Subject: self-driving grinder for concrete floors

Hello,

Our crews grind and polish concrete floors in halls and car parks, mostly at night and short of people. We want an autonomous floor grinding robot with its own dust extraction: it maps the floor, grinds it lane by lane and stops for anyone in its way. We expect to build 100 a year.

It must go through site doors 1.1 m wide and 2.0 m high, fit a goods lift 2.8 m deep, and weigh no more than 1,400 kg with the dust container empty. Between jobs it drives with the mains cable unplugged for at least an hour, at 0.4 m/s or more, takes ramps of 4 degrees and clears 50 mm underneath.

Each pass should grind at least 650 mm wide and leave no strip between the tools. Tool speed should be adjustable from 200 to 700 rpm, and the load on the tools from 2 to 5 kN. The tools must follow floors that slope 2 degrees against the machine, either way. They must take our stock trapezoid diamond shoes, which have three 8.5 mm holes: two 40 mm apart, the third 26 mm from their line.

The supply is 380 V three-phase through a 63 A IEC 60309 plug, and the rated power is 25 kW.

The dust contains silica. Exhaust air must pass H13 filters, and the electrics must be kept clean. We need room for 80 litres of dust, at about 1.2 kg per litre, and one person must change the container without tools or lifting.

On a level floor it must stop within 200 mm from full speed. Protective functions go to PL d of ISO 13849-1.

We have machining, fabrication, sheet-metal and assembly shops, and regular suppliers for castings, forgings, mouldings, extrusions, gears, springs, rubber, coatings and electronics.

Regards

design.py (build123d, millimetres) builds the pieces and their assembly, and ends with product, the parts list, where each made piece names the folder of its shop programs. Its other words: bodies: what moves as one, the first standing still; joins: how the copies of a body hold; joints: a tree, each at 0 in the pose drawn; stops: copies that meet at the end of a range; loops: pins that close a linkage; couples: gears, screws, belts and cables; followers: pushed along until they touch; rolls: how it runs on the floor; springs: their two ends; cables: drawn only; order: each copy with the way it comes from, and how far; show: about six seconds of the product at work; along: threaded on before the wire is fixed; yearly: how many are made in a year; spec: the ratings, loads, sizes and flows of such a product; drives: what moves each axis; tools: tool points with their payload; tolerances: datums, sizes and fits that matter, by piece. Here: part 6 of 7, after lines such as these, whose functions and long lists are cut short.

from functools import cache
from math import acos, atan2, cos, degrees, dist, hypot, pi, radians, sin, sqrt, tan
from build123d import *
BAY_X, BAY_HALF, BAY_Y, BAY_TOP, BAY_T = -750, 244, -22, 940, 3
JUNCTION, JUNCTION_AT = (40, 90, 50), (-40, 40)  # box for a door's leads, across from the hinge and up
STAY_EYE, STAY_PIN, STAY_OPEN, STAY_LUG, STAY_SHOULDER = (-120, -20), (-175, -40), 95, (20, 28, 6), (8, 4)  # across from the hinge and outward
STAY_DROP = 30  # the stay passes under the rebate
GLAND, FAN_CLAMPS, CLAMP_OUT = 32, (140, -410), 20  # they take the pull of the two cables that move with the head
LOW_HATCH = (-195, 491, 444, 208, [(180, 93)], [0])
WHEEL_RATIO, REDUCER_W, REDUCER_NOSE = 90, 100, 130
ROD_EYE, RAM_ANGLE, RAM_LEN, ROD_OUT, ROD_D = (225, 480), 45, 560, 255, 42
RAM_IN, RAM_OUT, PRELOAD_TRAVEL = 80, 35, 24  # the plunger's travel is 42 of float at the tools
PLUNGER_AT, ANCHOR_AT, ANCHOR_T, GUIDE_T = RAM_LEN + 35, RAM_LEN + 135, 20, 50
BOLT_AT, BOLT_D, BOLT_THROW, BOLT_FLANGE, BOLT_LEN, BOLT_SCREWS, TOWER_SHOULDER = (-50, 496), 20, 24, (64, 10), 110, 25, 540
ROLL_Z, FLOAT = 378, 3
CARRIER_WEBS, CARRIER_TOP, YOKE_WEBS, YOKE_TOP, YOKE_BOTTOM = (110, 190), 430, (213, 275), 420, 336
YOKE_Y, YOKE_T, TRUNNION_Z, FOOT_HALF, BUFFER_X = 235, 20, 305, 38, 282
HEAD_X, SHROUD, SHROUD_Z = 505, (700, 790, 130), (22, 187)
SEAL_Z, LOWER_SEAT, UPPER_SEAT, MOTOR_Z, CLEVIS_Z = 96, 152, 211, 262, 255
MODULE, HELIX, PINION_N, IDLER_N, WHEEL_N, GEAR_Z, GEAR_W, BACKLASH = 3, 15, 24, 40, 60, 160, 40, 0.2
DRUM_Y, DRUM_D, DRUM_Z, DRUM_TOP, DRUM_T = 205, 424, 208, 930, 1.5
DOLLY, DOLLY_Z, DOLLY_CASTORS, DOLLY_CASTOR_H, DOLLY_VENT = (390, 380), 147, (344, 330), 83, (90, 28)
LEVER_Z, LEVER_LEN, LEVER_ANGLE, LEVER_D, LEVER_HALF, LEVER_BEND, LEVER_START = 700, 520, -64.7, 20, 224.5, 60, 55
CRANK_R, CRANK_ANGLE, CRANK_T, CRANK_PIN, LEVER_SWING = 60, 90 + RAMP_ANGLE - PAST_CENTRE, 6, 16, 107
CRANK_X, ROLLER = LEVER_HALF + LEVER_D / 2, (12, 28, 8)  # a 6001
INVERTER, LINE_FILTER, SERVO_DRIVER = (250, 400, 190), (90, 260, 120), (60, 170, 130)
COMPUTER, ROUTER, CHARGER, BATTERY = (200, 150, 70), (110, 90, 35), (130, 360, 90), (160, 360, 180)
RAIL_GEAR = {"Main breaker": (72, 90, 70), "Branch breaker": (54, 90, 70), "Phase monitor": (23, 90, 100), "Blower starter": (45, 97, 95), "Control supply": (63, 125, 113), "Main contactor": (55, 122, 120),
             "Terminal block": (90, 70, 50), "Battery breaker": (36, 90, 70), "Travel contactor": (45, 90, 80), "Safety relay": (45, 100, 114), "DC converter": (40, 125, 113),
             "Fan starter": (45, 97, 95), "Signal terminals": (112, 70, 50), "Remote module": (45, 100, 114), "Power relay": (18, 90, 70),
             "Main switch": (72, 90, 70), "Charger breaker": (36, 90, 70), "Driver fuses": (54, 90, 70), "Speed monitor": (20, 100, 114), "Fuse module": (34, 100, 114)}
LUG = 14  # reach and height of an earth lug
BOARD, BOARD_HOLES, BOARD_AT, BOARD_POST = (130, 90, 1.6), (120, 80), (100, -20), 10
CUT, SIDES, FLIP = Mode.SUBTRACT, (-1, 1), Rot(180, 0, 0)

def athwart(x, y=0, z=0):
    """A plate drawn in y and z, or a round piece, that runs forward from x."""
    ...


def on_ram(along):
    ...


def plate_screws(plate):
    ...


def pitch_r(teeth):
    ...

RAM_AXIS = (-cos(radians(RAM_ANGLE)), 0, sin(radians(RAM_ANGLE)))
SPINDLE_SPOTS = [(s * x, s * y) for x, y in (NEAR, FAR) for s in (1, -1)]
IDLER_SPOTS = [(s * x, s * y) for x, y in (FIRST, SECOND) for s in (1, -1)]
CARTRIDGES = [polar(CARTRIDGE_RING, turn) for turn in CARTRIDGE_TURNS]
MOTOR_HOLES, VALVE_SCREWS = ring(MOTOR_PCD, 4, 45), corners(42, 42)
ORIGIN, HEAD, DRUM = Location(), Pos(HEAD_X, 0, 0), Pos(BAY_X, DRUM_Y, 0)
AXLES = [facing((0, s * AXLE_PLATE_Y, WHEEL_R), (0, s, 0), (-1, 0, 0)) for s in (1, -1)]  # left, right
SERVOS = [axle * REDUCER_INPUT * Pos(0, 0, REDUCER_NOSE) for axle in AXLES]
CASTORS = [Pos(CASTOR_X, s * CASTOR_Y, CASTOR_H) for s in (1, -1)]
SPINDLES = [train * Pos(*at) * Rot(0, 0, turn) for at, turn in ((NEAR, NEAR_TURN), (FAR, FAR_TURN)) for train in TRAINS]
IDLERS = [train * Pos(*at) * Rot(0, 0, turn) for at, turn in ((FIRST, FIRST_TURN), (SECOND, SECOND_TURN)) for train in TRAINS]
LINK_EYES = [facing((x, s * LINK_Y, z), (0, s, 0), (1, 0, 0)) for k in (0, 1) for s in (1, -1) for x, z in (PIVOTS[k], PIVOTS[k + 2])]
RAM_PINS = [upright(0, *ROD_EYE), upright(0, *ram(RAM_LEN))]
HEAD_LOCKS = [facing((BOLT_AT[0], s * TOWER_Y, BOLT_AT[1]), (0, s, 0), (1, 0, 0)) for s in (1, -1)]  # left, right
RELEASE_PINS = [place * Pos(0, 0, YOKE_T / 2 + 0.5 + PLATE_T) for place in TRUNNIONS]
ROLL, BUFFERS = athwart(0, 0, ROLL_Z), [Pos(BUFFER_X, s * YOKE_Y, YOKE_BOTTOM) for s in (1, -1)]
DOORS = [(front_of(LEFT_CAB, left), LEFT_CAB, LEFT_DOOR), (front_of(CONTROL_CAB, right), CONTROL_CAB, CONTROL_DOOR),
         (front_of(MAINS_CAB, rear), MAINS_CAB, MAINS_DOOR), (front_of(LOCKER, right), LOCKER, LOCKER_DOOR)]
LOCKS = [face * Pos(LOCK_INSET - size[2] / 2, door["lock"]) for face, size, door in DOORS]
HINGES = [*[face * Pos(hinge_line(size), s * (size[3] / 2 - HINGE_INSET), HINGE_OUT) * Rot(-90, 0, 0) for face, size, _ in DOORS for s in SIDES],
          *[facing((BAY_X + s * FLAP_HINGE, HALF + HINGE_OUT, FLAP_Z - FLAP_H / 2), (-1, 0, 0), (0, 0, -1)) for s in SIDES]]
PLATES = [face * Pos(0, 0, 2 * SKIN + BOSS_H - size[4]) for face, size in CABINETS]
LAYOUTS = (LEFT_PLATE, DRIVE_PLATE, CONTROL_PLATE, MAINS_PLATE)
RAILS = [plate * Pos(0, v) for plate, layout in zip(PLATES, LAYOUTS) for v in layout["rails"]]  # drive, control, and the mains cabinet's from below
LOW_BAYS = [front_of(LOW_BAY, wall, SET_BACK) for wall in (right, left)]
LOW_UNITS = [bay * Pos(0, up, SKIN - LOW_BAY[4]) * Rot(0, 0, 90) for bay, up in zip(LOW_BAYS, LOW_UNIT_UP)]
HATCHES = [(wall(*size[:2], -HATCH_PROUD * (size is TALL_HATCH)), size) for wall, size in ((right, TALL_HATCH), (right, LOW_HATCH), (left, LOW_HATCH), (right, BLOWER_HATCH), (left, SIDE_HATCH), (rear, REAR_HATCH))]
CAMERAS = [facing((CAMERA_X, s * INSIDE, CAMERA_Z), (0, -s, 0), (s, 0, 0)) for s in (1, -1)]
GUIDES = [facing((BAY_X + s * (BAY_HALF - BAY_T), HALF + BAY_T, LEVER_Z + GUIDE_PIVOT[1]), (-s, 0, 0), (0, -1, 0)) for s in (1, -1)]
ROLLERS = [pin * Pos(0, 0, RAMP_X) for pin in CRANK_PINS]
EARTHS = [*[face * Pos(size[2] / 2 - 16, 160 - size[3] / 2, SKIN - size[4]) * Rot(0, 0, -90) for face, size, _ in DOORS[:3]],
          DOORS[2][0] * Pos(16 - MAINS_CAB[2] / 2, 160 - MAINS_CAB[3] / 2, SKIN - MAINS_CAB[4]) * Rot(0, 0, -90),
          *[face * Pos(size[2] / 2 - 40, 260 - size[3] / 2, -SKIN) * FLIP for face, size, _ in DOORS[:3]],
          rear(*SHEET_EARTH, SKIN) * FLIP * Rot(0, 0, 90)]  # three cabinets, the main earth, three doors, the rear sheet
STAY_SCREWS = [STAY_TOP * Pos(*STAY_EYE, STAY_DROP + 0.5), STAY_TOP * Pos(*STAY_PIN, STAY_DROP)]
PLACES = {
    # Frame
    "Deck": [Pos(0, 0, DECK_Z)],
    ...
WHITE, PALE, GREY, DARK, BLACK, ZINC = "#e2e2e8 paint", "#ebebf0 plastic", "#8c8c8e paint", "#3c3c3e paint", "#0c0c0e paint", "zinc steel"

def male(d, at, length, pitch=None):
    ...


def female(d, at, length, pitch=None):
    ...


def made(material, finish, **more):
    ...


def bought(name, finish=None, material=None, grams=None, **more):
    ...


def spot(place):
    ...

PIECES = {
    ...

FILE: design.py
    "Servo driver": bought("servo driver 48 V, 25 A, 60 A peak, RS485, brake output, encoder loop-through, quick stop, safe torque off", "#2c2c30 plastic", "aluminium", 900),
    "Navigation computer": bought("fanless industrial computer with IMU, 24 V 40 W", "#33363b paint", "aluminium", 2200),
    "Router": bought("industrial 4G and Wi-Fi router with 5-port switch, 24 V 6 W", "#2f4f7f paint", "aluminium", 400),
    "Backplate nut": bought("CLINCH M5"),
    "Unit screw, thread lock": {"bought": "ISO4762 M5x8", "finish": ZINC},
    "Battery": bought("LiFePO4 battery 48 V 30 Ah with BMS, fuse and thermistor", "#24467a paint", "steel", 16000),
    "Charger": bought("power supply and charger 380 V to 48 V, 2000 W, 40 A, with fan and 24 V fan output", "aluminium", "aluminium", 3500),
    "Bay screw": {"bought": "ISO4762 M5x8", "finish": ZINC},
    "Bay nut": bought("CLINCH M5"),
    "DIN rail": bought("top-hat rail 35 x 7.5 x 360", ZINC, "steel", 120),
    "Rail screw": {"bought": "ISO7380 M5x6", "finish": ZINC},
    "Main switch": bought("switch-disconnector 3P 400 V 80 A, with auxiliary contact and 6 mm shaft", "#50555c plastic", "PA6 V0", 380),
    "Main breaker": bought("residual current breaker with overcurrent protection 4P C63, 30 mA, type B", PALE, "PA6 V0", 480),
    "Branch breaker": bought("miniature circuit breaker 3P C10", PALE, "PA6 V0", 360),
    "Phase monitor": bought("phase monitoring relay 400 V", "#d8b23a plastic", "PA6 V0", 130),
    "Blower starter": bought("motor starter 400 V 6.3 A with overload and short-circuit trip and trip contact, coil 24 V", "#50555c plastic", "PA6 V0", 450),
    "Fan starter": bought("motor protection breaker 400 V 0.16 to 0.25 A with trip contact", "#50555c plastic", "PA6 V0", 290),
    "Control supply": bought("rail power supply 400 V to 24 V, 240 W, 10 A", "aluminium", "PA6 V0", 1000),
    "Main contactor": bought("contactor 3P 400 V 65 A, coil 24 V with suppressor", "#50555c plastic", "PA6 V0", 900),
    "Terminal block": bought("terminal block set 16 mm2, 76 A, with earth terminals and 10 A fuse terminals", "grey plastic", "PA6 V0", 260),
    "Signal terminals": bought("terminal strip of 32 double-deck spring terminals, pitch 3.5, 0.14 to 1.5 mm2, 16 A", "grey plastic", "PA6 V0", 280),
    "Battery breaker": bought("DC circuit breaker 2P 63 A 60 V", PALE, "PA6 V0", 240),
    "Charger breaker": bought("DC circuit breaker 2P 50 A 60 V", PALE, "PA6 V0", 240),
    "Travel contactor": bought("DC contactor 48 V 100 A, coil 24 V with suppressor", "#50555c plastic", "PA6 V0", 450),
    "Driver fuses": bought("fuse distribution block 60 V DC, feed 16 mm2, three ways with fuses gG 25 A", PALE, "PA6 V0", 220),
    "Safety relay": bought("configurable safety relay, two channels, 24 V, 32 inputs, with delayed outputs, for stop buttons, contact edges, sensors and locks", "#e8c512 plastic", "PA6 V0", 300),
    "Speed monitor": bought("safe speed and direction monitor for two sin/cos encoders, 24 V, PL d", "#e8c512 plastic", "PA6 V0", 150),
    "Remote module": bought("remote I/O module 24 V, RS485, 8 inputs, 8 outputs of 1 A", "#50555c plastic", "PA6 V0", 220),
    "DC converter": bought("rail DC converter 48 V to 24 V, 240 W, 10 A", "aluminium", "PA6 V0", 700),
    "Power relay": bought("installation relay 60 V DC 20 A, coil 48 V with suppressor", PALE, "PA6 V0", 110),
    "Fuse module": bought("electronic fuse module 24 V 20 A, two decoupled inputs, eight channels of 1 to 4 A", "#50555c plastic", "PA6 V0", 210),
    "Interface board": made("FR4", "green"),
    "Board standoff": bought("STANDOFF M3x12"),
    "Board screw": {"bought": "ISO4762 M3x6", "finish": ZINC},
    "Window grommet": bought("membrane cable entry grommet 160 x 56, for 24 cables to 22 mm, IP54", "black rubber", "rubber EPDM", 35),
    "Round grommet": bought("membrane cable entry grommet 56, for 10 cables to 14 mm, IP54", "black rubber", "rubber EPDM", 12),
    "Bay plug": bought("blanking plug 56, push-in", "black rubber", "rubber EPDM", 10),
    "Wall grommet": bought("rubber grommet 16", "black rubber", "rubber EPDM", 1),
    "Motor gland": bought("EMC cable gland M32 x 1.5 with strain relief, for 13 to 21", "nickel", "brass", 75, threads=[male(GLAND, (0, 0, 0), 10, 1.5)]),
    "Gland nut": bought("gland lock nut M32 x 1.5, toothed", "nickel", "brass", 13, threads=[female(GLAND, (0, 0, 0), 5, 1.5)]),
    "Cable clamp": bought("weld-on cable clamp with rubber insert, for 8", WHITE, "mild steel S235", 20),
    "Earth stud": bought("earthing weld stud M6 x 14", "copper", "mild steel S235", 4, threads=[male(6, (0, 0, 1), 13)]),
    "Earth lug": bought("angled ring terminal M6, 16 mm2", "nickel", "copper", 3),
    "Earth washer": bought("toothed lock washer DIN 6798 A 6.4", ZINC, "spring steel", 0.3),
    "Earth nut": bought("ISO4032 M6"),
}
for name, piece in PIECES.items():
    if "bought" not in piece:
        piece["folder"] = name.lower().replace(" ", "_")


def every(*pieces):
    return [f"{piece}-{k + 1}" for piece in pieces for k in range(len(PLACES[piece]))]


def share(k, parts, *pieces):
    """The k-th of so many equal shares of each piece's copies."""
    return [copy for piece in pieces for n in [len(PLACES[piece]) // parts] for copy in every(piece)[k * n:(k + 1) * n]]


def some(piece, *numbers):
    return [f"{piece}-{n}" for n in numbers]


def listed(copies):
    return [copies] if isinstance(copies, str) else list(copies)


def joined(how, first, second):
    """Joins copy to copy; the shorter list serves equal shares of the longer."""
    first, second = listed(first), listed(second)
    n = max(len(first), len(second))
    return [[first[k * len(first) // n], second[k * len(second) // n], how] for k in range(n)]


def place_of(copy):
    piece, _, number = copy.rpartition("-")
    return PLACES[piece][int(number) - 1]


def way(place, x=0, y=0, z=1):
    return [round(v, 5) for v in (place * Pos(x, y, z)).position - place.position]


def put(copies, toward=None, travel=2600, **more):
    return {"put": listed(copies), **({"from": list(toward), "travel": travel} if toward else {}), **more}


def route(copies, *moves, **more):
    return {"put": listed(copies), "path": [list(move) for move in moves], **more}


def along(copies, x=0, y=0, z=1, travel=2600):
    """Steps that bring copies in along an axis of their own; those that come the same way share a step."""
    ways = {}
    for copy in listed(copies):
        ways.setdefault(tuple(v + 0.0 for v in way(place_of(copy), x, y, z)), []).append(copy)
    return [put(batch, toward, travel) for toward, batch in ways.items()]


def group(name, *steps):
    return {"group": name, "steps": list(steps)}


def hinge(name, on, moves, place, axis=None, **more):
    return {"name": name, "type": "hinge", "on": on, "moves": moves, "at": spot(place), "axis": list(axis or way(place)), **more}


ABOVE, BELOW, AHEAD, ASTERN, PORT, STARBOARD = (0, 0, 1), (0, 0, -1), (1, 0, 0), (-1, 0, 0), (0, 1, 0), (0, -1, 0)
WHEELS, LINK_NAMES = ("left", "right"), ("lower left link", "lower right link", "upper left link", "upper right link")
DOOR_NAMES, DOOR_BOXES = every("Inverter door", "Control door", "Mains door", "Locker door"), every("Inverter cabinet", "Control cabinet", "Mains cabinet", "Locker")
PLATE_BOXES = every("Inverter cabinet", "Drive cabinet", "Control cabinet", "Mains cabinet")
DOOR_STOPS, DOOR_SEALS = ["Front rebate-1", *every("Control rebate", "Mains rebate", "Door stop")], every("Inverter door seal", "Control door seal", "Mains door seal")
HATCH_NAMES = every("Tall hatch", "Low hatch", "Blower hatch", "Side hatch", "Rear hatch")
IDLER_NAMES, GEAR_NAMES = every("First idler", "Second idler"), every("Near gear", "Far gear")
EARTHING = ("Earth stud", "Earth lug", "Earth washer", "Earth nut")
VENT_DOORS, FAN_DOORS = [DOOR_NAMES[k] for k in (0, 0, 1, 1, 2)], DOOR_NAMES[:3]
DOOR_BODIES, HANDLE_SHEETS = [name.removesuffix("-1").lower() for name in DOOR_NAMES], [HATCH_NAMES[0], *HATCH_NAMES[:5], "Top flap-1"]
PLATE_NAMES = every("Inverter backplate", "Drive backplate", "Control backplate", "Mains backplate")
NUT_PLATES = [name for name, layout in zip(PLATE_NAMES, LAYOUTS) for _ in plate_screws(layout)]
SILL_TUBES = ["Right sill-1"] * 8 + ["Left front sill-1"] * 2 + ["Left rear sill-1"] * 2 + ["End sill-1"] * 4
DOOR_FRONTS = [*[[f"Status lamp-{k + 1}", *some("Filter vent", 2 * k + 1, 2 * k + 2), *share(k, 3, "Filter fan"), *share(k, 2, "Emergency stop button", "Reset button")] for k in (0, 1)],
               ["Status lamp-3", *share(2, 3, "Filter fan"), *every("Start button", "Selector switch", "Main switch handle")], []]
DOOR_BACKS = [some("Button nut", 1, 2), some("Button nut", 3, 4), some("Button nut", *range(5, 10)), []]
RAIL_MODULES = [["Terminal block-1", *every("Battery breaker", "Charger breaker", "Travel contactor", "Driver fuses")], every("Signal terminals", "Speed monitor", "Safety relay", "Remote module", "DC converter", "Power relay", "Fuse module"),
                ["Terminal block-2", *every("Branch breaker", "Main contactor")], every("Main breaker", "Phase monitor", "Blower starter", "Fan starter", "Control supply"), every("Main switch")]


def door_batches(k):
    """What a door carries, in the order of fitting, and the side of the door from which each batch comes."""
    stud, *on_stud = [every(piece)[4:7][k:k + 1] for piece in EARTHING]
    welded = every("Button well", "Switch well")[k:k + 1] + stud + every("Stay lug") * (k == 2)
    behind_it = [DOOR_BACKS[k] + every("Junction box")[:3][k:k + 1] + DOOR_SEALS[k:k + 1], *on_stud]
    return [(share(k, 5, "Hinge eye"), AHEAD), (welded, BELOW), (DOOR_FRONTS[k], ABOVE), *[(batch, BELOW) for batch in behind_it]]


BODIES = {
    "frame": ["Deck-1"],
    **{f"{side} wheel": share(k, 2, "Stub axle", "Hub bearing cone", "Axle lock nut", "Axle key", "Wheel reducer output", "Drive tyre", "Wheel centre", "Wheel bolt") for k, side in enumerate(WHEELS)},
    **{f"{side} rotor": share(k, 2, "Wheel servo rotor", "Wheel reducer input") for k, side in enumerate(WHEELS)},
    **{f"{side} castor": share(k, 2, "Castor fork") for k, side in enumerate(WHEELS)},
    **{f"{side} castor wheel": share(k, 2, "Castor wheel") for k, side in enumerate(WHEELS)},
    **{name: share(k, 4, "Link", "Link bush") for k, name in enumerate(LINK_NAMES)},
    "carrier": [*every("Carrier side", "Carrier web", "Carrier top", "Rod lug", "Roll sleeve", "Roll bush"), *some("Pivot shaft", 3, 4), *some("Pivot shim", 2, 4, 6, 8), *some("Pivot circlip", 2, 4, 6, 8),
                *share(0, 2, "Cylinder pin", "Pin shim", "Pin circlip")],
    "plunger": [*every("Plunger", "Plunger eye", "Spring cap", "Plunger nut"), *share(1, 2, "Cylinder pin", "Pin shim", "Pin circlip")],
    "cylinder": every("Lift cylinder"),
    "rod": every("Lift rod"),
    **{f"{side} bolt": share(k, 2, "Lock bolt") for k, side in enumerate(WHEELS)},
    "yoke": [*every("Yoke arm", "Yoke web", "Roll shaft", "Trunnion bush", "Buffer post", "Pitch buffer"), *share(5, 6, "End washer", "End screw, thread lock")],
    "head": every("Gear case", "Gear cover", "Case screw", "Case dowel", "Oil plug", "Breather plug", "Grinding motor", "Motor cowl", "Motor bolt", "Idler bearing outer", "Lower bearing outer", "Upper bearing outer", "Spindle seal",
                  "Clevis base", "Clevis ear", "Clevis screw", "Release pin", "Pin flag", "Spring cotter", "Shroud", "Shroud port", "Shroud seal", "Shroud spacer", "Shroud screw", "Skirt", "Skirt band", "Band screw", "Band nut") + some("Branch hose clamp", 1, 2),
    "motor rotor": [*every("Motor rotor", "Pinion"), *share(4, 6, "End washer", "End screw, thread lock")],
    **{f"idler {k + 1}": [IDLER_NAMES[k], *share(k, 4, "Idler bearing inner")] for k in range(4)},
    **{f"spindle {k + 1}": [GEAR_NAMES[k], *share(k, 6, "End washer", "End screw, thread lock"), *share(k, 4, "Spindle", "Lower bearing inner", "Upper bearing inner", "Spindle lock nut", "Flange key", "Gear key", "Disc flange",
                                                                                          "Coupling disc", "Flange bolt", "Tool disc", "Disc bolt", "Diamond shoe", "Shoe pin", "Shoe magnet")] for k in range(4)},
    "drum lever": every("Lever hoop", "Lever crank", "Crank pin", "Roller inner", "Crank nut", "Lever pivot"),
    **{f"roller {k + 1}": share(k, 2, "Roller outer") for k in range(2)},
    "drum": every("Drum shell", "Drum bottom", "Drum rim", "Drum ledge", "Drum ramp", "Drum bead", "Drum grip", "Dolly grip", "Dolly", "Dolly castor", "Dolly wheel", "Dolly nut"),
    **{name: [DOOR_NAMES[k], f"Door lock-{k + 1}", *[copy for batch, _ in door_batches(k) for copy in batch], *["Filter vent-5", "Stay screw-1"] * (k == 2)] for k, name in enumerate(DOOR_BODIES)},
    **{f"{name} cam": share(k, 4, "Lock cam", "Cam screw") for k, name in enumerate(DOOR_BODIES)},
    "door stay": every("Door stay"),
    "top flap": ["Top flap-1", *share(4, 5, "Hinge eye"), *share(6, 7, "Recessed handle", "Handle screw", "Handle nut")],
}

# Frame and plate are MAG welded, sheet is stitch or spot welded, and the drum is TIG welded. The filter chamber is welded airtight.
# The gear cover, the motor's flange and every screw that passes into the gear case or the filter chamber are set in a sealant that isn't drawn
WELDS = [
    ("Deck-1", every("Castor pad", "Axle plate", "Tower", "Right sill", "Left front sill", "Left rear sill", "End sill", "Cross sill", "Bay front wall", "Bay rear wall", "Bay back wall")),
    ("Anchor plate-1", every("Tower", "Brace", "Plunger guide")),
    *[(beam, every("Tower", "Axle plate")) for beam in every("Lift beam")], ("Lift beam-1", "Deck-1"), ("Lift beam-2", "Brace-1"), ("Cross sill-2", every("Axle plate")),
    ("Right sill-1", [*every("End sill", "Cross sill", "Right post"), *some("Rail packer", 3, 4)]),
    ("Left front sill-1", ["Cross sill-2", "Bay post-3", *some("Rail packer", 1, 2)]),
    ("Left rear sill-1", ["End sill-1", "Cross sill-1", "Bay post-1", "Left post-1"]),
    (every("Cross sill"), some("Bay post", 2, 4)), (every("Roof rail"), every("Bay post")), (every("Front rail"), every("Rail packer")),
    ("Middle post-1", every("End sill", "Rear waist rail", "Cabinet rail")), ("Right post-1", every("Rear waist rail", "Side waist rail")), ("Left post-1", "Cabinet rail-1"),
    (every("Bay rear wall", "Bay front wall"), every("Bay post")), ("Bay back wall-1", every("Bay front wall", "Bay rear wall", "Outlet bend")),
    *[(wall, every("Chamber floor", "Filter plate", "Chamber lid")) for wall in every("Bay front wall", "Bay rear wall", "Bay back wall")],
    ([*every("Bay front wall", "Bay rear wall", "Bay back wall"), "Filter cover-1", "Filter cover-1"], every("Chamber rib")),
    ("Chamber floor-1", every("Drum locator")), ("Cover frame-1", every("Bay front wall", "Bay rear wall", "Chamber floor", "Filter plate", "Chamber lid")), ("Bay front wall-1", every("Inlet bend", "Drop pipe")),
    ("Chamber floor-1", every("Hopper plate")), (every("Bay front wall", "Bay rear wall") * 2, every("Hopper plate")), (every("Bay back wall", "Cover frame"), every("Hopper plate")), ("Probe tube-1", every("Filter plate", "Chamber lid")),
    (every("Battery bay", "Charger bay"), some("Front rail", 2, 1)), (every("Battery bay", "Charger bay"), every("Drive cabinet", "Inverter cabinet")), ("Battery bay-1", every("Battery runner")),
    ("Locker-1", ["Side waist rail-1", "Front rail-2", "Control cabinet-1"]), ("Control cabinet-1", ["Side waist rail-1", "Guard strip-1"]), ("Mains cabinet-1", ["Cabinet rail-1", "Bay post-1"]),
    ("Waist plate-1", every("Side waist rail", "Rear waist rail", "Exhaust spigot", "Corner wall")), ("Corner wall-1", ["Mains cabinet-1", "Guard strip-2"]),
    (PLATE_BOXES, every("Plate boss")), ("Mains cabinet-1", "Stay boss-1"), ("Mains door-1", "Stay lug-1"), ("Inverter cabinet-1", every("Cable clamp")),
    (DOOR_BOXES, DOOR_STOPS), ("Drive cabinet-1", "Front rebate-2"), ([*DOOR_BOXES, "Filter cover-1"], every("Hinge socket")), ([*DOOR_NAMES, "Top flap-1"], every("Hinge eye")),
    (DOOR_NAMES[:3], every("Button well", "Switch well")), ([*DOOR_BOXES[:3], DOOR_BOXES[2], *DOOR_NAMES[:3], "Rear sheet-1"], every("Earth stud")),
    ("Hood-1", every("Hood box", "Nose")), ("Nose-1", every("Nose strip")), ("Exhaust stack-1", "Stack flange-1"),
    (["Right cheek-1", "Right cheek-1", "Left cheek-1", "Right rear sheet-1", "Left rear sheet-1", "Rear sheet-1"], [copy.replace("hatch", "hatch frame") for copy in HATCH_NAMES]),
    (every("Bumper side"), every("Bumper corner")), (every("Bumper side"), every("Bumper sleeve")), ("Bumper front-1", every("Bumper corner")),
    *[(side, every("Carrier web", "Carrier top")) for side in every("Carrier side")], ("Roll sleeve-1", every("Carrier web")), ("Carrier top-1", every("Rod lug")),
    *[(arm, every("Yoke web")) for arm in every("Yoke arm")], ("Roll shaft-1", every("Yoke web")), ("Plunger-1", "Plunger eye-1"),
    (every("Clevis base"), every("Clevis ear")), (every("Release pin"), every("Pin flag")), ("Shroud-1", every("Shroud port")),
    ("Drum shell-1", every("Drum bottom", "Drum rim", "Drum ledge", "Drum bead", "Drum grip")), (every("Drum ledge"), every("Drum ramp")), ("Dolly-1", ["Drum bottom-1", "Dolly grip-1"]),
    ("Lever hoop-1", every("Lever crank")), (every("Lever crank"), every("Crank pin")), (every("Lever crank"), every("Crank nut")),
]
# Bought bushes, seals, plugs, pins and clinch nuts carry their own oversize, and are drawn at the size of their holes
PRESSED = [
    (every("Hinge pin"), every("Hinge socket")), (every("Tube plug"), every("Bumper side")), (every("Hub bearing cup"), every("Wheel hub")), (every("Hub seal"), every("Wheel hub")),
    (every("Hub bearing cone"), every("Stub axle")), (every("Link bush"), every("Link")), (every("Roll bush"), "Roll sleeve-1"), (every("Trunnion bush"), every("Yoke arm")), ("Plunger bush-1", "Plunger guide-1"),
    (every("Case dowel", "Spindle seal"), "Gear case-1"), (every("Idler bearing inner"), IDLER_NAMES), (every("Lower bearing inner"), every("Spindle")), (every("Upper bearing inner"), every("Spindle")),
    (every("Shoe pin"), every("Tool disc")), (every("Roller inner"), every("Crank pin")), (every("Bay plug"), every("Battery bay", "Charger bay")),
    (every("Handle nut"), HANDLE_SHEETS), (every("Hood nut"), every("Right cheek", "Left cheek") * 3 + every("Drive cabinet", "Inverter cabinet") * 2), (every("Roof nut"), PLATE_BOXES[2:]),
    (every("Sensor plate nut"), "Roof-1"), (every("Band nut"), "Shroud-1"), (every("Guide nut"), every("Bay front wall", "Bay rear wall")), (every("Backplate nut"), NUT_PLATES),
    (every("Bay nut"), every("Battery bay", "Charger bay")), (every("Board standoff"), "Control backplate-1"),
]
CRIMPED = [
    (every("Sill rivet nut"), SILL_TUBES), (every("Post rivet nut"), every("Right post", "Left post")), (every("Rail rivet nut"), every("Rear waist rail", "Cabinet rail", "Roof rail")),
    (every("Bumper rivet nut"), every("Front rail")), (every("Cover rivet nut"), "Cover frame-1"),
]
CLAMPED = [
    (every("Spring cotter"), every("Release pin")), (every("Branch hose clamp"), every("Shroud port", "Inlet bend")),
    (every("Main hose clamp"), ["Outlet bend-1", "Blower-1", "Blower-1", "Exhaust spigot-1"]),
]
SNAPPED = [
    (every("Door lock"), DOOR_NAMES), (every("Status lamp"), FAN_DOORS), (every("Filter vent"), [*VENT_DOORS, "Charger bay-1"]), (every("Filter fan")[:6], FAN_DOORS), ("Filter fan-7", "Charger bay-1"),
    (every("Roof plug"), "Roof-1"),
    (every("Pivot circlip"), some("Pivot shaft", 1, 3, 1, 3, 2, 4, 2, 4)), (every("Pin circlip"), every("Cylinder pin")), *zip(RAIL_MODULES, every("DIN rail")),
]
GLUED = [
    (every("Ultrasonic sensor"), every("Safety bumper") * 3 + every("Right rear sheet", "Left rear sheet")), *[(copy, every("Bumper side", "Bumper corner", "Bumper front")) for copy in every("Safety bumper", "Front safety edge")],
    ("Rear safety edge-1", "Deck-1"), (every("Flap magnet"), every("Bay front wall", "Bay rear wall")), (every("Junction box"), [*FAN_DOORS, "Chamber lid-1"]),
    ("Drum gasket-1", "Chamber floor-1"), ("Cover gasket-1", "Cover frame-1"), ("Shroud seal-1", "Shroud-1"), ("Hatch gasket-1", "Tall hatch frame-1"), (DOOR_SEALS, FAN_DOORS), ("Cooler seal-1", "Inverter cabinet-1"),
    # A bead of elastic polyurethane bonds the tall sheets to the frame, and seals the drive cabinet's mouth
    ("Left cheek-1", "Bay post-3"), ("Left rear sheet-1", "Bay post-1"), ("Tall hatch frame-1", "Front rebate-2"),
    # Retaining compound, good to 200 C
    (every("Shoe magnet"), every("Tool disc")), ("Load cell-1", "Plunger guide-1"),
]
JOINS = [join for how, pairs in (("weld", WELDS), ("press", PRESSED), ("crimp", CRIMPED), ("clamp", CLAMPED), ("snap", SNAPPED), ("glue", GLUED)) for pair in pairs for join in joined(how, *pair)]
JOINS += joined("magnet", every("Diamond shoe"), every("Shoe magnet"))

TRUNNION, HEAD_CLEAR = Pos(HEAD_X, 0, TRUNNION_Z), {"preload": 0, "lift": RAM_IN / 4}
# How far each door opens, and what stops it: three fold flat on the wall, and the stay keeps the mains door off the antennas.
DOOR_SWINGS = [(180.4, "Filter vent-1", "Filter cover-1"), (179.9, "Filter vent-3", "Hatch screw-4"), (STAY_OPEN, "Door stay-1", "Stay screw-2"), (182.4, "Door lock-4", "Tall hatch-1")]
FLAP_SWING, UNLOCKED = 186.5, -90
JOINTS = [
    *[hinge(f"{side} wheel", "frame", f"{side} wheel", axle, PORT) for side, axle in zip(WHEELS, AXLES)],
    *[hinge(f"{side} rotor", "frame", f"{side} rotor", servo) for side, servo in zip(WHEELS, SERVOS)],
    *[hinge(f"{side} castor swivel", "frame", f"{side} castor", castor, holds_by="load") for side, castor in zip(WHEELS, CASTORS)],
    *[hinge(f"{side} castor wheel", f"{side} castor", f"{side} castor wheel", place, PORT) for side, place in zip(WHEELS, PLACES["Castor wheel"])],
    {"name": "preload", "type": "slide", "on": "frame", "moves": "plunger", "at": spot(on_ram(ANCHOR_AT + 25)), "axis": list(RAM_AXIS), "range": [0, PRELOAD_TRAVEL]},
    hinge("cylinder swing", "plunger", "cylinder", RAM_PINS[1], PORT),
    {"name": "lift", "type": "slide", "on": "cylinder", "moves": "rod", "at": spot(on_ram(ROD_OUT)), "axis": list(RAM_AXIS), "range": [-RAM_OUT, RAM_IN], "after": {"preload": 0}},
    *[hinge(name, "frame", name, LINK_EYES[2 * k], PORT) for k, name in enumerate(LINK_NAMES)],
    hinge("carrier", LINK_NAMES[2], "carrier", LINK_EYES[5], PORT),
    *[{"name": f"{side} head lock", "type": "slide", "on": "frame", "moves": f"{side} bolt", "at": spot(place), "axis": way(place), "range": [0, BOLT_THROW], "after": {"preload": 0, "lift": RAM_IN}} for side, place in zip(WHEELS, HEAD_LOCKS)],
    hinge("head roll", "carrier", "yoke", ROLL * Pos(0, 0, CARRIER_WEBS[1]), range=[-FLOAT, FLOAT], holds_by="load", after=HEAD_CLEAR),
    hinge("head pitch", "yoke", "head", TRUNNION, PORT, range=[-FLOAT, FLOAT], holds_by="load", after=HEAD_CLEAR),
    hinge("grinding motor", "head", "motor rotor", HEAD * Pos(0, 0, MOTOR_Z)),
    *[hinge(f"idler {k + 1}", "head", f"idler {k + 1}", place * Pos(0, 0, GEAR_Z)) for k, place in enumerate(IDLERS)],
    *[hinge(f"spindle {k + 1}", "head", f"spindle {k + 1}", place * Pos(0, 0, GEAR_Z)) for k, place in enumerate(SPINDLES)],
    hinge("drum lever", "frame", "drum lever", athwart(BAY_X, DRUM_Y, LEVER_Z), range=[0, LEVER_SWING], holds_by="hand"),  # shut, it lies 8 degrees past centre
    *[hinge(f"roller {k + 1}", "drum lever", f"roller {k + 1}", place * Pos(0, 0, ROLLER[2] / 2)) for k, place in enumerate(ROLLERS)],
    # The lever sets the drum on its castors, and it then rolls out to the left under the hoop; the slide is only that drop
    {"name": "drum", "type": "slide", "on": "frame", "moves": "drum", "at": [BAY_X, DRUM_Y, LEVER_Z], "axis": list(ABOVE), "range": [DOLLY_CASTOR_H - DOLLY_Z, 1], "comes_out": True},
    # The swing handle that turns a cam, and holds it once folded, is drawn as part of its lock
    *[hinge(f"{name} lock", name, f"{name} cam", LOCKS[k], range=[UNLOCKED, 0]) for k, name in enumerate(DOOR_BODIES)],
    *[hinge(name, "frame", name, HINGES[2 * k], range=[0, DOOR_SWINGS[k][0]], after={f"{name} lock": UNLOCKED}) for k, name in enumerate(DOOR_BODIES)],
    hinge("door stay", "mains door", "door stay", STAY_SCREWS[0]),
    hinge("top flap", "frame", "top flap", HINGES[8], range=[0, FLAP_SWING], holds_by=["Flap magnet-1", "Top flap-1"]),
]
LOOPS = [
    {"between": ["rod", "carrier"], "at": spot(RAM_PINS[0]), "axis": list(PORT)},
    *[{"between": [LINK_NAMES[k], "carrier"], "at": spot(LINK_EYES[2 * k + 1]), "axis": list(PORT)} for k in (0, 1, 3)],
    {"between": ["door stay", "frame"], "type": "slot", "at": spot(STAY_SCREWS[1] * Pos(0, 0, 2)), "axis": list(ABOVE), "along": way(place_of("Door stay-1"), 1, 0, 0)},
]
COUPLES = [
    *[{"follows": f"{side} rotor", "drive": f"{side} wheel", "ratio": ratio, "between": share(k, 2, "Wheel reducer input", "Wheel reducer output"), "unit": True} for k, (side, ratio) in enumerate(zip(WHEELS, (WHEEL_RATIO, -WHEEL_RATIO)))],
    *[couple for k in (1, 2) for couple in (
        {"follows": f"idler {k}", "drive": "grinding motor", "ratio": -PINION_N / IDLER_N, "between": [f"First idler-{k}", "Pinion-1"]},
        {"follows": f"idler {k + 2}", "drive": f"idler {k}", "ratio": -1, "between": [f"Second idler-{k}", f"First idler-{k}"]},
        {"follows": f"spindle {k}", "drive": f"idler {k}", "ratio": -IDLER_N / WHEEL_N, "between": [f"Near gear-{k}", f"First idler-{k}"]},
        {"follows": f"spindle {k + 2}", "drive": f"idler {k + 2}", "ratio": -IDLER_N / WHEEL_N, "between": [f"Far gear-{k}", f"Second idler-{k}"]})],
]


def screwed_in(name, place, teeth, hand):
    """A helical gear turns as it enters its mesh."""
    return route(f"@{name}", (0, 0, 120), (0, 0, 900), lead=hand * 2 * pi * pitch_r(teeth) / tan(radians(HELIX)), at=spot(place))


def hub_steps(k):
    out, (outer, inner) = way(AXLES[k]), [share(2 * k + n, 4, "Hub bearing cup", "Hub bearing cone") for n in (0, 1)]
    back, mine = [-v for v in out], lambda *pieces: share(k, 2, *pieces)
    return [
        group(f"{WHEELS[k]} hub", put(mine("Wheel hub")), put(outer, out, 100), put(mine("Hub seal"), out, 100), put(mine("Stub axle"), out, 250), put(inner, back, 150), put(mine("Axle lock nut"), back, 150), *along(mine("Axle key"), 1, 0, 0, 100)),
        put(mine("Wheel reducer", "Wheel reducer output", "Wheel reducer input"), BELOW, 400), put(f"@{WHEELS[k]} hub", out, 400), put(mine("Hub screw"), out, 300),
        route(mine("Wheel servo", "Wheel servo rotor"), (-45, 0, 0), (0, 0, -300)), put(mine("Servo screw"), ASTERN, 1400), put(mine("Drive tyre", "Wheel centre"), out, 300), put(mine("Wheel bolt"), out, 200),
    ]


def spindle_steps(k):
    mine = lambda *pieces: share(k, 4, *pieces)
    return [
        group(f"spindle {k + 1}", put(mine("Spindle")), put(mine("Lower bearing inner", "Lower bearing outer"), BELOW, 150), *along(mine("Gear key"), 1, 0, 0, 60), put(GEAR_NAMES[k], ABOVE, 100),
              put(mine("Spindle lock nut"), ABOVE, 60), put(mine("Upper bearing inner", "Upper bearing outer"), ABOVE, 60)),
        screwed_in(f"spindle {k + 1}", SPINDLES[k], WHEEL_N, 1 if k < 2 else -1),
    ]


def idler_steps(k):
    rings = [share(2 * k + n, 8, "Idler bearing inner", "Idler bearing outer") for n in (0, 1)]
    return [group(f"idler {k + 1}", put(IDLER_NAMES[k]), put(rings[0], BELOW, 60), put(rings[1], ABOVE, 60)), screwed_in(f"idler {k + 1}", IDLERS[k], IDLER_N, -1 if k < 2 else 1)]


def tool_steps(k):
    mine = lambda *pieces: share(k, 4, *pieces)
    return [
        route(mine("Flange key"), way(SPINDLES[k], 20, 0, 0), (0, 0, -200)),
        group(f"flange {k + 1}", put(mine("Coupling disc")), put(mine("Disc flange"), ABOVE, 100), put(mine("Flange bolt"), ABOVE, 100)), put(f"@flange {k + 1}", BELOW, 200),
        put(share(k, 6, "End washer"), BELOW, 200), put(share(k, 6, "End screw, thread lock"), BELOW, 200),
        group(f"disc {k + 1}", put(mine("Tool disc")), put(mine("Shoe pin", "Shoe magnet"), BELOW, 50)), put(f"@disc {k + 1}", BELOW, 200), put(mine("Disc bolt", "Diamond shoe"), BELOW, 200),
    ]


def plate_steps(k, plate, units, screws, rails, more=()):
    out = way(PLATES[k])
    parts = [units + some("DIN rail", *rails), screws + [copy for n in rails for copy in share(n - 1, len(RAILS), "Rail screw")], [copy for n in rails for copy in RAIL_MODULES[n - 1]], *more]
    pressed = [nut for nut, name in zip(every("Backplate nut"), NUT_PLATES) if name == PLATE_NAMES[k]] + every("Board standoff") * (k == 2)
    fitted = route(f"@{plate}", way(PLATES[k], 0, 0, 20), (0, 0, -STAY_DROP), way(PLATES[k], 0, 0, 400)) if k == 3 else put(f"@{plate}", out, 400)
    return [group(plate, put(f"{plate}-1"), put(pressed, [-v for v in out], 50), *[put(batch, out, 300) for batch in parts if batch]), fitted, put(share(k, 4, "Backplate screw"), out, 400)]


def quarter_turn(place):
    return {"at": spot(place), "axis": way(place), "angle": 90}


def door_steps(k):
    """The door is hung open and swung shut; the cam goes through the lock's cut-out and turns behind the stop."""
    face = DOORS[k][0]
    out = way(face)
    return [
        group(f"door {k + 1}", put(DOOR_NAMES[k]), *[put(batch, way(face, *side), 150) for batch, side in door_batches(k) if batch]),
        put(f"@door {k + 1}", out, 200, turn=quarter_turn(HINGES[2 * k])), route(share(k, 5, "Hinge pin"), (0, 0, 55), way(face, 0, 0, 100)),
        route(f"Lock cam-{k + 1}", (0, 0, 20), way(face, 0, 0, 200), turn=quarter_turn(LOCKS[k])), put(f"Door lock-{k + 1}", out, 200), put(f"Cam screw-{k + 1}", out, 200),
    ]


def sheet_steps(name, frames, toward, more=()):
    return [group(name, put(f"{name}-1"), put(frames, [-v for v in toward], 100), *more), put(f"@{name}", toward, 400)]


def handle_steps(sheet):
    mine = lambda piece: [copy for n, name in enumerate(HANDLE_SHEETS) if name == sheet for copy in share(n, 7, piece)]
    return [step for piece in ("Handle nut", "Recessed handle", "Handle screw") for step in along(mine(piece), travel=100)]


def hatch_steps(k, screws):
    place, name = HATCHES[k][0], HATCH_NAMES[k]
    fitted = [route(name, way(place, 0, 0, 3), way(place, 60, 0, 0), way(place, 0, 0, 300))] if k == 5 else [group(f"hatch {k + 1}", put(name), *handle_steps(name)), put(f"@hatch {k + 1}", way(place), 300)]
    return [*fitted, put(some("Hatch screw", *screws), way(place), 300)]


DOWN_RAM, OFF_RAM = [-v for v in RAM_AXIS], way(on_ram(0), 1, 0, 0)
ORDER = [
    # The body is welded in a jig and coated. Every weld, stud and clinch nut is made before coating; some stand later here, beside what they carry
    put("Deck-1"), put(every("Castor pad"), BELOW, 100), put(every("Tower"), ABOVE), put(every("Lift beam"), PORT, 900), put(every("Axle plate", "Right sill", "Left front sill", "Left rear sill"), ABOVE),
    put("Anchor plate-1", RAM_AXIS), put("Plunger guide-1", RAM_AXIS), put("Brace-1", AHEAD),
    put(every("Bay front wall", "Bay rear wall"), ABOVE), put("Bay back wall-1", ABOVE), put(every("End sill", "Cross sill", "Rail packer"), ABOVE),
    put("Chamber floor-1", PORT, 700), route(every("Drum locator"), (0, 0, -20), (0, 700, 0)), put(every("Hopper plate") + some("Chamber rib", 1, 2, 3), ABOVE, 900), put(every("Drop pipe"), ABOVE, 900),
    put("Filter plate-1", PORT, 700), put("Probe tube-1", ABOVE, 400), put("Chamber lid-1", ABOVE, 400), put("Cover frame-1", PORT, 100),
    *[route(copy, way(place_of(copy), 0, 0, 10), (0, 300, 0)) for copy in every("Guide nut")],
    route(every("Inlet bend"), (10, 0, 0), (0, 0, 800)), put("Outlet bend-1", STARBOARD, 700),
    put(every("Bay post", "Right post", "Left post", "Middle post"), ABOVE), put(every("Roof rail", "Rear waist rail", "Cabinet rail", "Front rail"), ABOVE), put("Side waist rail-1", ABOVE),
    *[step for k, name in enumerate(("Battery bay", "Charger bay")) for step in sheet_steps(name, share(k, 2, "Bay nut"), way(LOW_BAYS[k]))], put(every("Battery runner", "Drive cabinet"), STARBOARD, 400), put("Locker-1", STARBOARD, 400), *sheet_steps("Inverter cabinet", every("Cable clamp"), PORT),
    put("Control cabinet-1", STARBOARD, 400), put("Mains cabinet-1", ASTERN, 400), put("Waist plate-1", ABOVE), route("Exhaust spigot-1", (0, 0, -100), (-300, 0, 0)), put("Corner wall-1", ASTERN, 400),
    put("Guard strip-1", STARBOARD, 100), put("Guard strip-2", ASTERN, 100), *along(every("Plate boss") + some("Earth stud", 1, 2, 3, 4), travel=400),
    route(every("Stay boss") + some("Roof nut", 3, 4), (0, 0, -20), (-400, 0, 0)), route(some("Hood nut", 7, 9) + some("Roof nut", 1, 2), (0, 0, -20), (0, -400, 0)), route(some("Hood nut", 8, 10), (0, 0, -20), (0, 400, 0)),
    *along([*DOOR_STOPS, "Front rebate-2"], travel=100), *[put(share(k, 5, "Hinge socket"), way(DOORS[k][0]), 100) for k in range(4)],
    *along(every("Sill rivet nut", "Post rivet nut", "Rail rivet nut", "Cover rivet nut"), travel=100), *[route(share(k, 2, "Bumper rivet nut"), (0, 0, 30), (0, s * 100, 0)) for k, s in enumerate((1, -1))],
    # Travel
    *hub_steps(0), *hub_steps(1), put(every("Castor plate", "Castor fork", "Castor wheel")[::2], BELOW, 300), put(every("Castor plate", "Castor fork", "Castor wheel")[1::2], BELOW, 300), 
    *[route(every("Castor bolt")[k::2], (0, 0, -26), (0, s * 100, 0), (0, 0, -300)) for k, s in enumerate(SIDES)],
    # Lift
    *[route(share(k, 2, *batch), way(place, 0, 0, -back), (900, 0, 0)) for k, place in enumerate(HEAD_LOCKS) for batch, back in ((("Head lock", "Lock bolt"), 25), (("Lock screw",), BOLT_LEN + 20))],
    put("Plunger bush-1", DOWN_RAM, 900), route("Load cell-1", [10 * v for v in RAM_AXIS], (0, 0, 900)),
    group("cap", put("Spring cap-1"), put("Relief spring-1", DOWN_RAM, 150)), route("@cap", [5 * v for v in RAM_AXIS], (0, 0, 900)),
    group("plunger", put("Plunger-1"), put("Plunger eye-1", DOWN_RAM, 100), put("Preload spring-1", RAM_AXIS, 250)), put("@plunger", DOWN_RAM, 900),
    route("Plunger nut-1", [30 * v for v in RAM_AXIS], (0, 0, 900)),  # it is started with the plunger jacked up to its stop, where the relief spring is nearly slack
    *[group(name, put(share(k, 4, "Link")), *along(share(k, 4, "Link bush"), z=-1, travel=60)) for k, name in enumerate(LINK_NAMES)],
    group("yoke", put("Roll shaft-1"), put("Yoke web-1", ASTERN, 200), put("Yoke web-2", AHEAD, 100), put("Yoke arm-1", PORT, 100), put("Yoke arm-2", STARBOARD, 100), *along(every("Trunnion bush"), travel=60), *[put(share(k, 2, "Buffer post", "Pitch buffer"), BELOW, 100) for k in (0, 1)]),
    group("carrier", put("Roll sleeve-1"), put("Carrier web-1", ASTERN, 100), put("Carrier web-2", AHEAD, 100), put("Carrier top-1", ABOVE, 100), put("Carrier side-1", PORT, 100), put("Carrier side-2", STARBOARD, 100), put(every("Rod lug"), ABOVE, 100),
          *along(every("Roll bush"), z=-1, travel=200), put("@yoke", AHEAD, 300), put("End washer-6", ASTERN, 200), put("End screw, thread lock-6", ASTERN, 200), put(some("Pivot shaft", 3, 4), PORT, 600),
          *[put(f"@{name}", way(LINK_EYES[2 * k]), 150) for k, name in enumerate(LINK_NAMES)], *[step for piece in ("Pivot shim", "Pivot circlip") for step in along(some(piece, 2, 4, 6, 8), travel=150)]),
    put("@carrier", AHEAD, 700), put(some("Pivot shaft", 1, 2), PORT, 800), *[step for piece in ("Pivot shim", "Pivot circlip") for step in along(some(piece, 1, 3, 5, 7), travel=400)],
    put(every("Lift cylinder", "Lift rod"), OFF_RAM, 1500), route(every("Cylinder pin"), (0, 90, 0), (900, 0, 900)),
    *[route(some(piece, k, k + 2), (0, s * 30, 0), (900, 0, 900)) for piece in ("Pin shim", "Pin circlip") for k, s in ((1, -1), (2, 1))],
    # The head is built on a stand.
    group("head", put("Gear case-1"), put(every("Oil plug"), BELOW, 100), put(every("Spindle seal", "Case dowel"), ABOVE, 200),
          *[step for k in range(4) for step in idler_steps(k)], *[step for k in range(4) for step in spindle_steps(k)],
          put("Gear cover-1", ABOVE, 200), put([*every("Case screw"), "Breather plug-1"], ABOVE, 150),
          group("motor", put(every("Grinding motor", "Motor cowl", "Motor rotor")), put("Pinion-1", BELOW, 200), put("End washer-5", BELOW, 100), put("End screw, thread lock-5", BELOW, 100)),
          screwed_in("motor", HEAD, PINION_N, 1), *[route(copy, (0, 0, 42), (3 * x, 3 * y, 0)) for copy, (x, y) in zip(every("Motor bolt"), MOTOR_HOLES)],
          *[step for k in (0, 1) for step in (group(f"clevis {k + 1}", put(share(k, 2, "Clevis base")), put(share(k, 2, "Clevis ear"), ABOVE, 100)), put(f"@clevis {k + 1}", ABOVE, 900))], put(every("Clevis screw"), ABOVE, 900),
          *[step for k in range(4) for step in tool_steps(k)], *along(every("Shroud spacer"), travel=100),
          group("shroud", put("Shroud-1"), put(every("Shroud port"), ASTERN, 100), *[route(copy, way(place_of(copy), 0, 0, 10), (0, 0, 300)) for copy in every("Band nut")],
                put("Shroud seal-1", ABOVE, 100), put("Skirt-1", BELOW, 100), put("Skirt band-1", BELOW, 100), *along(every("Band screw"), travel=100), put(some("Branch hose clamp", 1, 2), ASTERN, 100)),
          put("@shroud", BELOW, 300), *along(every("Shroud screw"), travel=100)),
    put("@head", AHEAD, 900),

    *[step for k, place in enumerate(RELEASE_PINS) for step in (group(f"pin {k + 1}", put(share(k, 2, "Release pin")), put(share(k, 2, "Pin flag"), way(place), 50)), put(f"@pin {k + 1}", way(place), 400))],
    *[route(copy, way(place_of(copy), 50, 0, 0), (0, 0, 1500)) for copy in every("Spring cotter")],
    # Dust system
    group("blower", put("Blower-1"), put(every("Blower mount"), BELOW, 100), *along(some("Main hose clamp", 2, 3), travel=100)), route("@blower", (0, 0, 50), (0, -700, 0)), put(every("Mount bolt", "Static strap", "Pull switch"), BELOW, 400), put(every("Strap screw", "Pull switch screw"), BELOW, 400), put("Cable eye-1", ASTERN, 200),
    group("stack", put("Exhaust stack-1"), put("Stack flange-1", BELOW, 100)), put("@stack", ABOVE, 900), put(every("Stack screw"), ABOVE, 900),
    route("Filter cartridge-3", (0, 0, -20), (0, 800, 0)), route(some("Cartridge screw", 5, 6), (0, 0, -30), (0, 800, 0)), *[route(f"Filter cartridge-{k + 1}", (0, 0, -20), (-x, 175 - y, 0), (0, 500, 0)) for k, (x, y) in enumerate(CARTRIDGES[:2])],
    route("Cartridge screw-1", (0, 0, -30), (-90, -15, 0), (0, 0, -1500)), put(some("Cartridge screw", 2, 3, 4), BELOW, 1500), route("Drum gasket-1", (0, 0, -60), (0, 700, 0)), put("Drum switch-1", STARBOARD, 100), put("Switch nut-1", STARBOARD, 100),
    put([*every("Pulse valve", "Relief valve", "Vacuum switch", "Level switch", "Flap magnet"), "Junction box-4"], ABOVE, 800), put(every("Valve screw"), ABOVE, 400),
    *[route(f"Branch hose clamp-{k}", (0, 0, -25), (0, -170, 0), (0, 0, 900)) for k in (4, 3)], route("Main hose clamp-1", (0, 0, -25), (150, 0, 0), (0, 0, 900)), route("Main hose clamp-4", (0, 0, -25), (-300, 0, 0)),
    put(every("Window grommet", "Round grommet", "Wall grommet", "Bay plug"), in_place="opened"), put("Motor gland-1", AHEAD, 900), route("Gland nut-1", (-30, 0, 0), (0, 400, 0)),
    *[route(f"{piece}-{k + 1}", way(stud, 0, 0, 30), way(stud, 0, 40 if k == 3 else -40, 0), way(stud, 0, 0, 300)) for piece in EARTHING[1:] for k, stud in enumerate(EARTHS[:4])],
    put("Cooler seal-1", PORT, 400), *plate_steps(0, "Inverter backplate", every("Inverter", "Line filter"), some("Unit screw, thread lock", *range(1, 7)), []),
    *plate_steps(1, "Drive backplate", every("Servo driver"), some("Unit screw, thread lock", *range(7, 13)), [1]),
    *plate_steps(2, "Control backplate", every("Navigation computer", "Router"), some("Unit screw, thread lock", *range(13, 19)), [2], [every("Interface board"), every("Board screw")]),
    *plate_steps(3, "Mains backplate", [], [], [3, 4, 5]),
    route("Filter fan-7", (50, 0, 0), (0, 400, 0)), route("Filter vent-6", (-14, 0, 0), (0, 0, 1000), (0, -200, 0), (700, 0, 0)),
    # Covers, drum and doors
    *sheet_steps("Right cheek", ["Tall hatch frame-1", "Low hatch frame-1"], STARBOARD, along(some("Hood nut", 1, 3, 5), travel=1200)),
    *sheet_steps("Left cheek", "Low hatch frame-2", PORT, [route(copy, way(place_of(copy), 0, 0, 20), (0, -200, 0)) for copy in some("Hood nut", 2, 4, 6)]),
    # Battery and charger go in and out through the low hatches
    put("Battery-1", STARBOARD, 400), route("Charger-1", (0, 10, 0), (0, 0, LOW_HATCH[1] - LOW_UNITS[1].position.Z), (0, 400, 0)),
    *along(every("Bay screw"), travel=400),
    *sheet_steps("Right rear sheet", "Blower hatch frame-1", STARBOARD), *sheet_steps("Left rear sheet", "Side hatch frame-1", PORT),
    *[route(share(k, 2, "Tab screw"), (-s * 20, 0, 0), (0, 100, 0)) for k, s in enumerate(SIDES)], put(every("Drum guide"), PORT, 400),
    group("drum", put("Drum shell-1"), put("Drum bottom-1", BELOW, 100), put("Drum rim-1", ABOVE, 100), put("Drum ledge-1", AHEAD, 100), put("Drum ledge-2", ASTERN, 100), put("Dolly-1", BELOW, 100), put(every("Drum ramp"), BELOW, 100),
          put(["Drum bead-1", *every("Drum grip", "Dolly grip")], PORT, 300), put("Drum bead-2", STARBOARD, 300),
          *[put(share(k, 4, "Dolly castor", "Dolly wheel"), BELOW, 100) for k in range(4)], *[route(share(k, 2, "Dolly nut"), (0, 0, 120), (s * 200, 0, 0)) for k, s in enumerate(SIDES)]),
    route("@drum", (0, 0, -63), (0, 700, 0)),
    group("lever", put("Lever hoop-1"), put("Lever crank-1", AHEAD, 100), put("Lever crank-2", ASTERN, 100), *along(every("Crank pin"), travel=100),
          *[route(copy, way(place_of(copy), 0, 0, 20), (0, -300, 0)) for copy in every("Crank nut")], *[route(share(k, 2, "Roller inner", "Roller outer"), way(place, 0, 0, -20), (0, 0, 300)) for k, place in enumerate(ROLLERS)]),
    route("@lever", (0, 0, -6), (0, 500, 0)),
    *[route(share(k, 2, "Guide screw"), way(guide, 0, 0, 12), (0, 400, 0)) for k, guide in enumerate(GUIDES)],
    put("Lever pivot-1", AHEAD, 1600), route("Lever pivot-2", (-30, 0, 0), (0, 0, -100), (-400, 0, 0)),
    *sheet_steps("Rear sheet", "Rear hatch frame-1", ASTERN, [*[put(f"{piece}-8", AHEAD, 100) for piece in EARTHING], put("Inlet grommet-1", in_place="opened"),
                 put(every("Mains inlet", "Inlet ring"), ASTERN, 100), put(every("Rear camera", "Rear camera lens"), ASTERN, 200), put(every("Rear sensor"), ASTERN, 100), put(some("Fitting screw", *range(3, 9)) + every("Rear sensor nut"), AHEAD, 100)]),
    *along(every("Sill screw", "Post screw", "Rear screw"), travel=300), put("Rear safety edge-1", ASTERN, 500),
    put(every("Rod antenna"), ASTERN, 200), route(some("Antenna nut", 3, 4), (30, 0, 0), (0, 0, 600)), route("Stack guard-1", (-10, 0, 0), (0, -300, 0)), *along(every("Guard screw"), travel=200),
    *[route(name, way(place, 0, 0, 60), (0, 0, 600)) for name, place in zip(every("Left camera", "Right camera"), CAMERAS)], *along(every("Camera screw"), travel=100),
    group("hood", put("Hood-1"), put("Nose-1", ABOVE, 200), put(every("Hood box", "Nose strip"), ABOVE, 200), put("Sounder-1", AHEAD, 200), put(some("Fitting screw", 1, 2), ASTERN, 500)),
    put("@hood", ABOVE, 900), *along(every("Hood screw"), travel=900),
    group("roof", put("Roof-1"), put(every("Sensor plate nut"), BELOW, 200), put(every("Lidar plate", "Scanner plate", "Puck antenna", "Roof plug"), ABOVE, 200),
          put(every("Sensor plate screw", "Lidar", "Lidar post", "Scanner post"), ABOVE, 200), put(every("Scanner base", "Scanner window"), ABOVE, 200),
          put([*every("Sensor screw"), *some("Antenna nut", 1, 2)], BELOW, 200), put(every("Lidar cap", "Scanner cap"), ABOVE, 200), put(every("Lidar cap screw", "Scanner cap screw"), ABOVE, 200)),
    put("@roof", ABOVE, 400), put(every("Roof screw", "Roof rail screw", "Nose screw"), ABOVE, 300),
    put("Hatch gasket-1", STARBOARD, 100), *hatch_steps(0, range(1, 9)), *[step for k in range(1, 6) for step in hatch_steps(k, range(4 * k + 5, 4 * k + 9))],
    put("Cover gasket-1", PORT, 200), group("filter cover", put("Filter cover-1"), put(share(4, 5, "Hinge socket"), PORT, 100), put(some("Chamber rib", 4, 5), STARBOARD, 100)), put("@filter cover", PORT, 200), put(every("Filter cover screw"), PORT, 200),
    group("flap", put("Top flap-1"), put(share(4, 5, "Hinge eye"), BELOW, 100), *handle_steps("Top flap-1")), put("@flap", PORT, 200, turn=quarter_turn(HINGES[8])),
    *[route(copy, way(place_of(copy), 0, 0, 55), (0, 100, 0)) for copy in share(4, 5, "Hinge pin")],
    *[route(copy, (0, 0, -25), (-400, 0, 0)) for copy in ("Door stay-1", "Stay screw-2")], *[step for k in range(4) for step in door_steps(k)],
    route("Stay screw-1", (0, 0, -15), (10, 0, 0), (0, 245, 0), (0, 0, -110), (-300, 0, 0)), put("Filter vent-5", ASTERN, 150),
    group("bumper", put("Bumper front-1"), put(every("Bumper corner"), ASTERN, 300), put(every("Bumper side"), ASTERN, 300), put(every("Bumper sleeve"), ABOVE, 100), put(every("Tube plug"), ASTERN, 100), put(every("Bumper grommet"), in_place="opened"), put(every("Safety bumper", "Front safety edge"), AHEAD, 1000)),
    put("@bumper", AHEAD, 1200), *[route(share(k, 2, "Bumper screw"), (0, 0, 85), (0, -s * 40, 0), (900, 0, 0)) for k, s in enumerate((1, -1))], *along(every("Ultrasonic sensor"), travel=100),
]


def seats(z):
    """JS7 on the size as drawn is within 0.005 of G7 on the bearing's."""
    return [{"at": [*p, z], "size": "JS7", "position": 0.08, "ra": 1.6} for p in SPINDLE_SPOTS + IDLER_SPOTS]


# ======== Cables and hoses ========
CASES = {**RAIL_GEAR, "Inverter": INVERTER, "Line filter": LINE_FILTER, "Servo driver": SERVO_DRIVER, "Navigation computer": COMPUTER, "Router": ROUTER, "Battery": BATTERY, "Charger": CHARGER}
POWER, SIGNAL, EARTH, HOSE, BEND = "#1c1c1e rubber", "#4a4a50 rubber", "#86b028 rubber", "#2a2a2c rubber", 3.4
WHOLE = 99  # more corners than any run has: all of it rides on one body


def tip(copy, at, toward):
    """Where a lead leaves a copy and which way, from both in the piece's own coordinates."""
    return (place_of(copy) * Pos(*at)).position, Vector(way(place_of(copy), *toward))


def upper(copy, u, w):
    """A terminal on the upper end of a unit, u across and w from its back."""
    return tip(copy, (u, CASES[copy.rpartition("-")[0]][1] / 2, w), (0, 1, 0))


def lower(copy, u, w):
    piece = copy.rpartition("-")[0]
    _, h, depth = CASES[piece]
    return tip(copy, (u, 24 * (piece not in RAIL_GEAR and w > depth - 18) - h / 2, w), (0, -1, 0))


def behind(copy, depth=0, u=0):
    return tip(copy, (u, 0, -depth), (0, 0, -1))


def contact(copy, side):
    return tip(copy, (7.5 * side, 0, -35), (side, 0, 0))


def below(copy):
    return tip(copy, (0, -7.5, -35), (0, -1, 0))


def junction(k, u, v, w):
    """A cable clamp of a door's junction box, at its top, bottom or inner side."""
    return tip(f"Junction box-{k}", (u, v, w), (0, v / abs(v), 0) if abs(v) == JUNCTION[1] / 2 else (-1, 0, 0))


def plug(u, edge=-1):
    return tip("Interface board-1", (u, edge * (BOARD[1] / 2 - 3), BOARD[2] + 3), (0, edge, 0))


def lug(k):
    return tip(f"Earth lug-{k}", (LUG, 0, LUG), ABOVE)


def cable(d, finish, start, end, legs="", rides=("frame", 0)):
    """A run from start to end. Each leg names where it ends, such as z700 or x-300,y120; an axis alone stands for the far end's own place on it.
    The corners are bent to 3.4 diameters; rides names the body that carries the start and so many corners."""
    points = [start[0]]
    for leg in legs.split():
        moves = {"xyz".index(word[0]): word[1:] for word in leg.split(",")}
        points.append(Vector([here if k not in moves else float(moves[k] or there) for k, (here, there) in enumerate(zip(points[-1], end[0]))]))
    points.append(end[0])
    ways = [(b - a).normalized() for a, b in zip(points, points[1:])]
    through = [[rides[0], start[0], start[1]]]
    for k, (corner, before, after) in enumerate(zip(points[1:], ways, ways[1:])):
        half, body = radians(before.get_angle(after) / 2), rides[0] if k < rides[1] else "frame"
        reach, middle = max(BEND * d * tan(half), d), corner + (after - before).normalized() * BEND * d * (1 / cos(half) - 1)
        for at, heading in ((corner - before * reach, before), (middle, (before + after).normalized()), (corner + after * reach, after)):
            if min((at - through[-1][1]).length, (at - end[0]).length) > d / 2:
                through.append([body, at, heading])
    through.append([rides[0] if rides[1] == WHOLE else "frame", end[0], -end[1]])
    return {"d": d, "finish": finish, "through": [[body, [round(v, 2) for v in at], [round(v, 4) for v in heading]] for body, at, heading in through]}
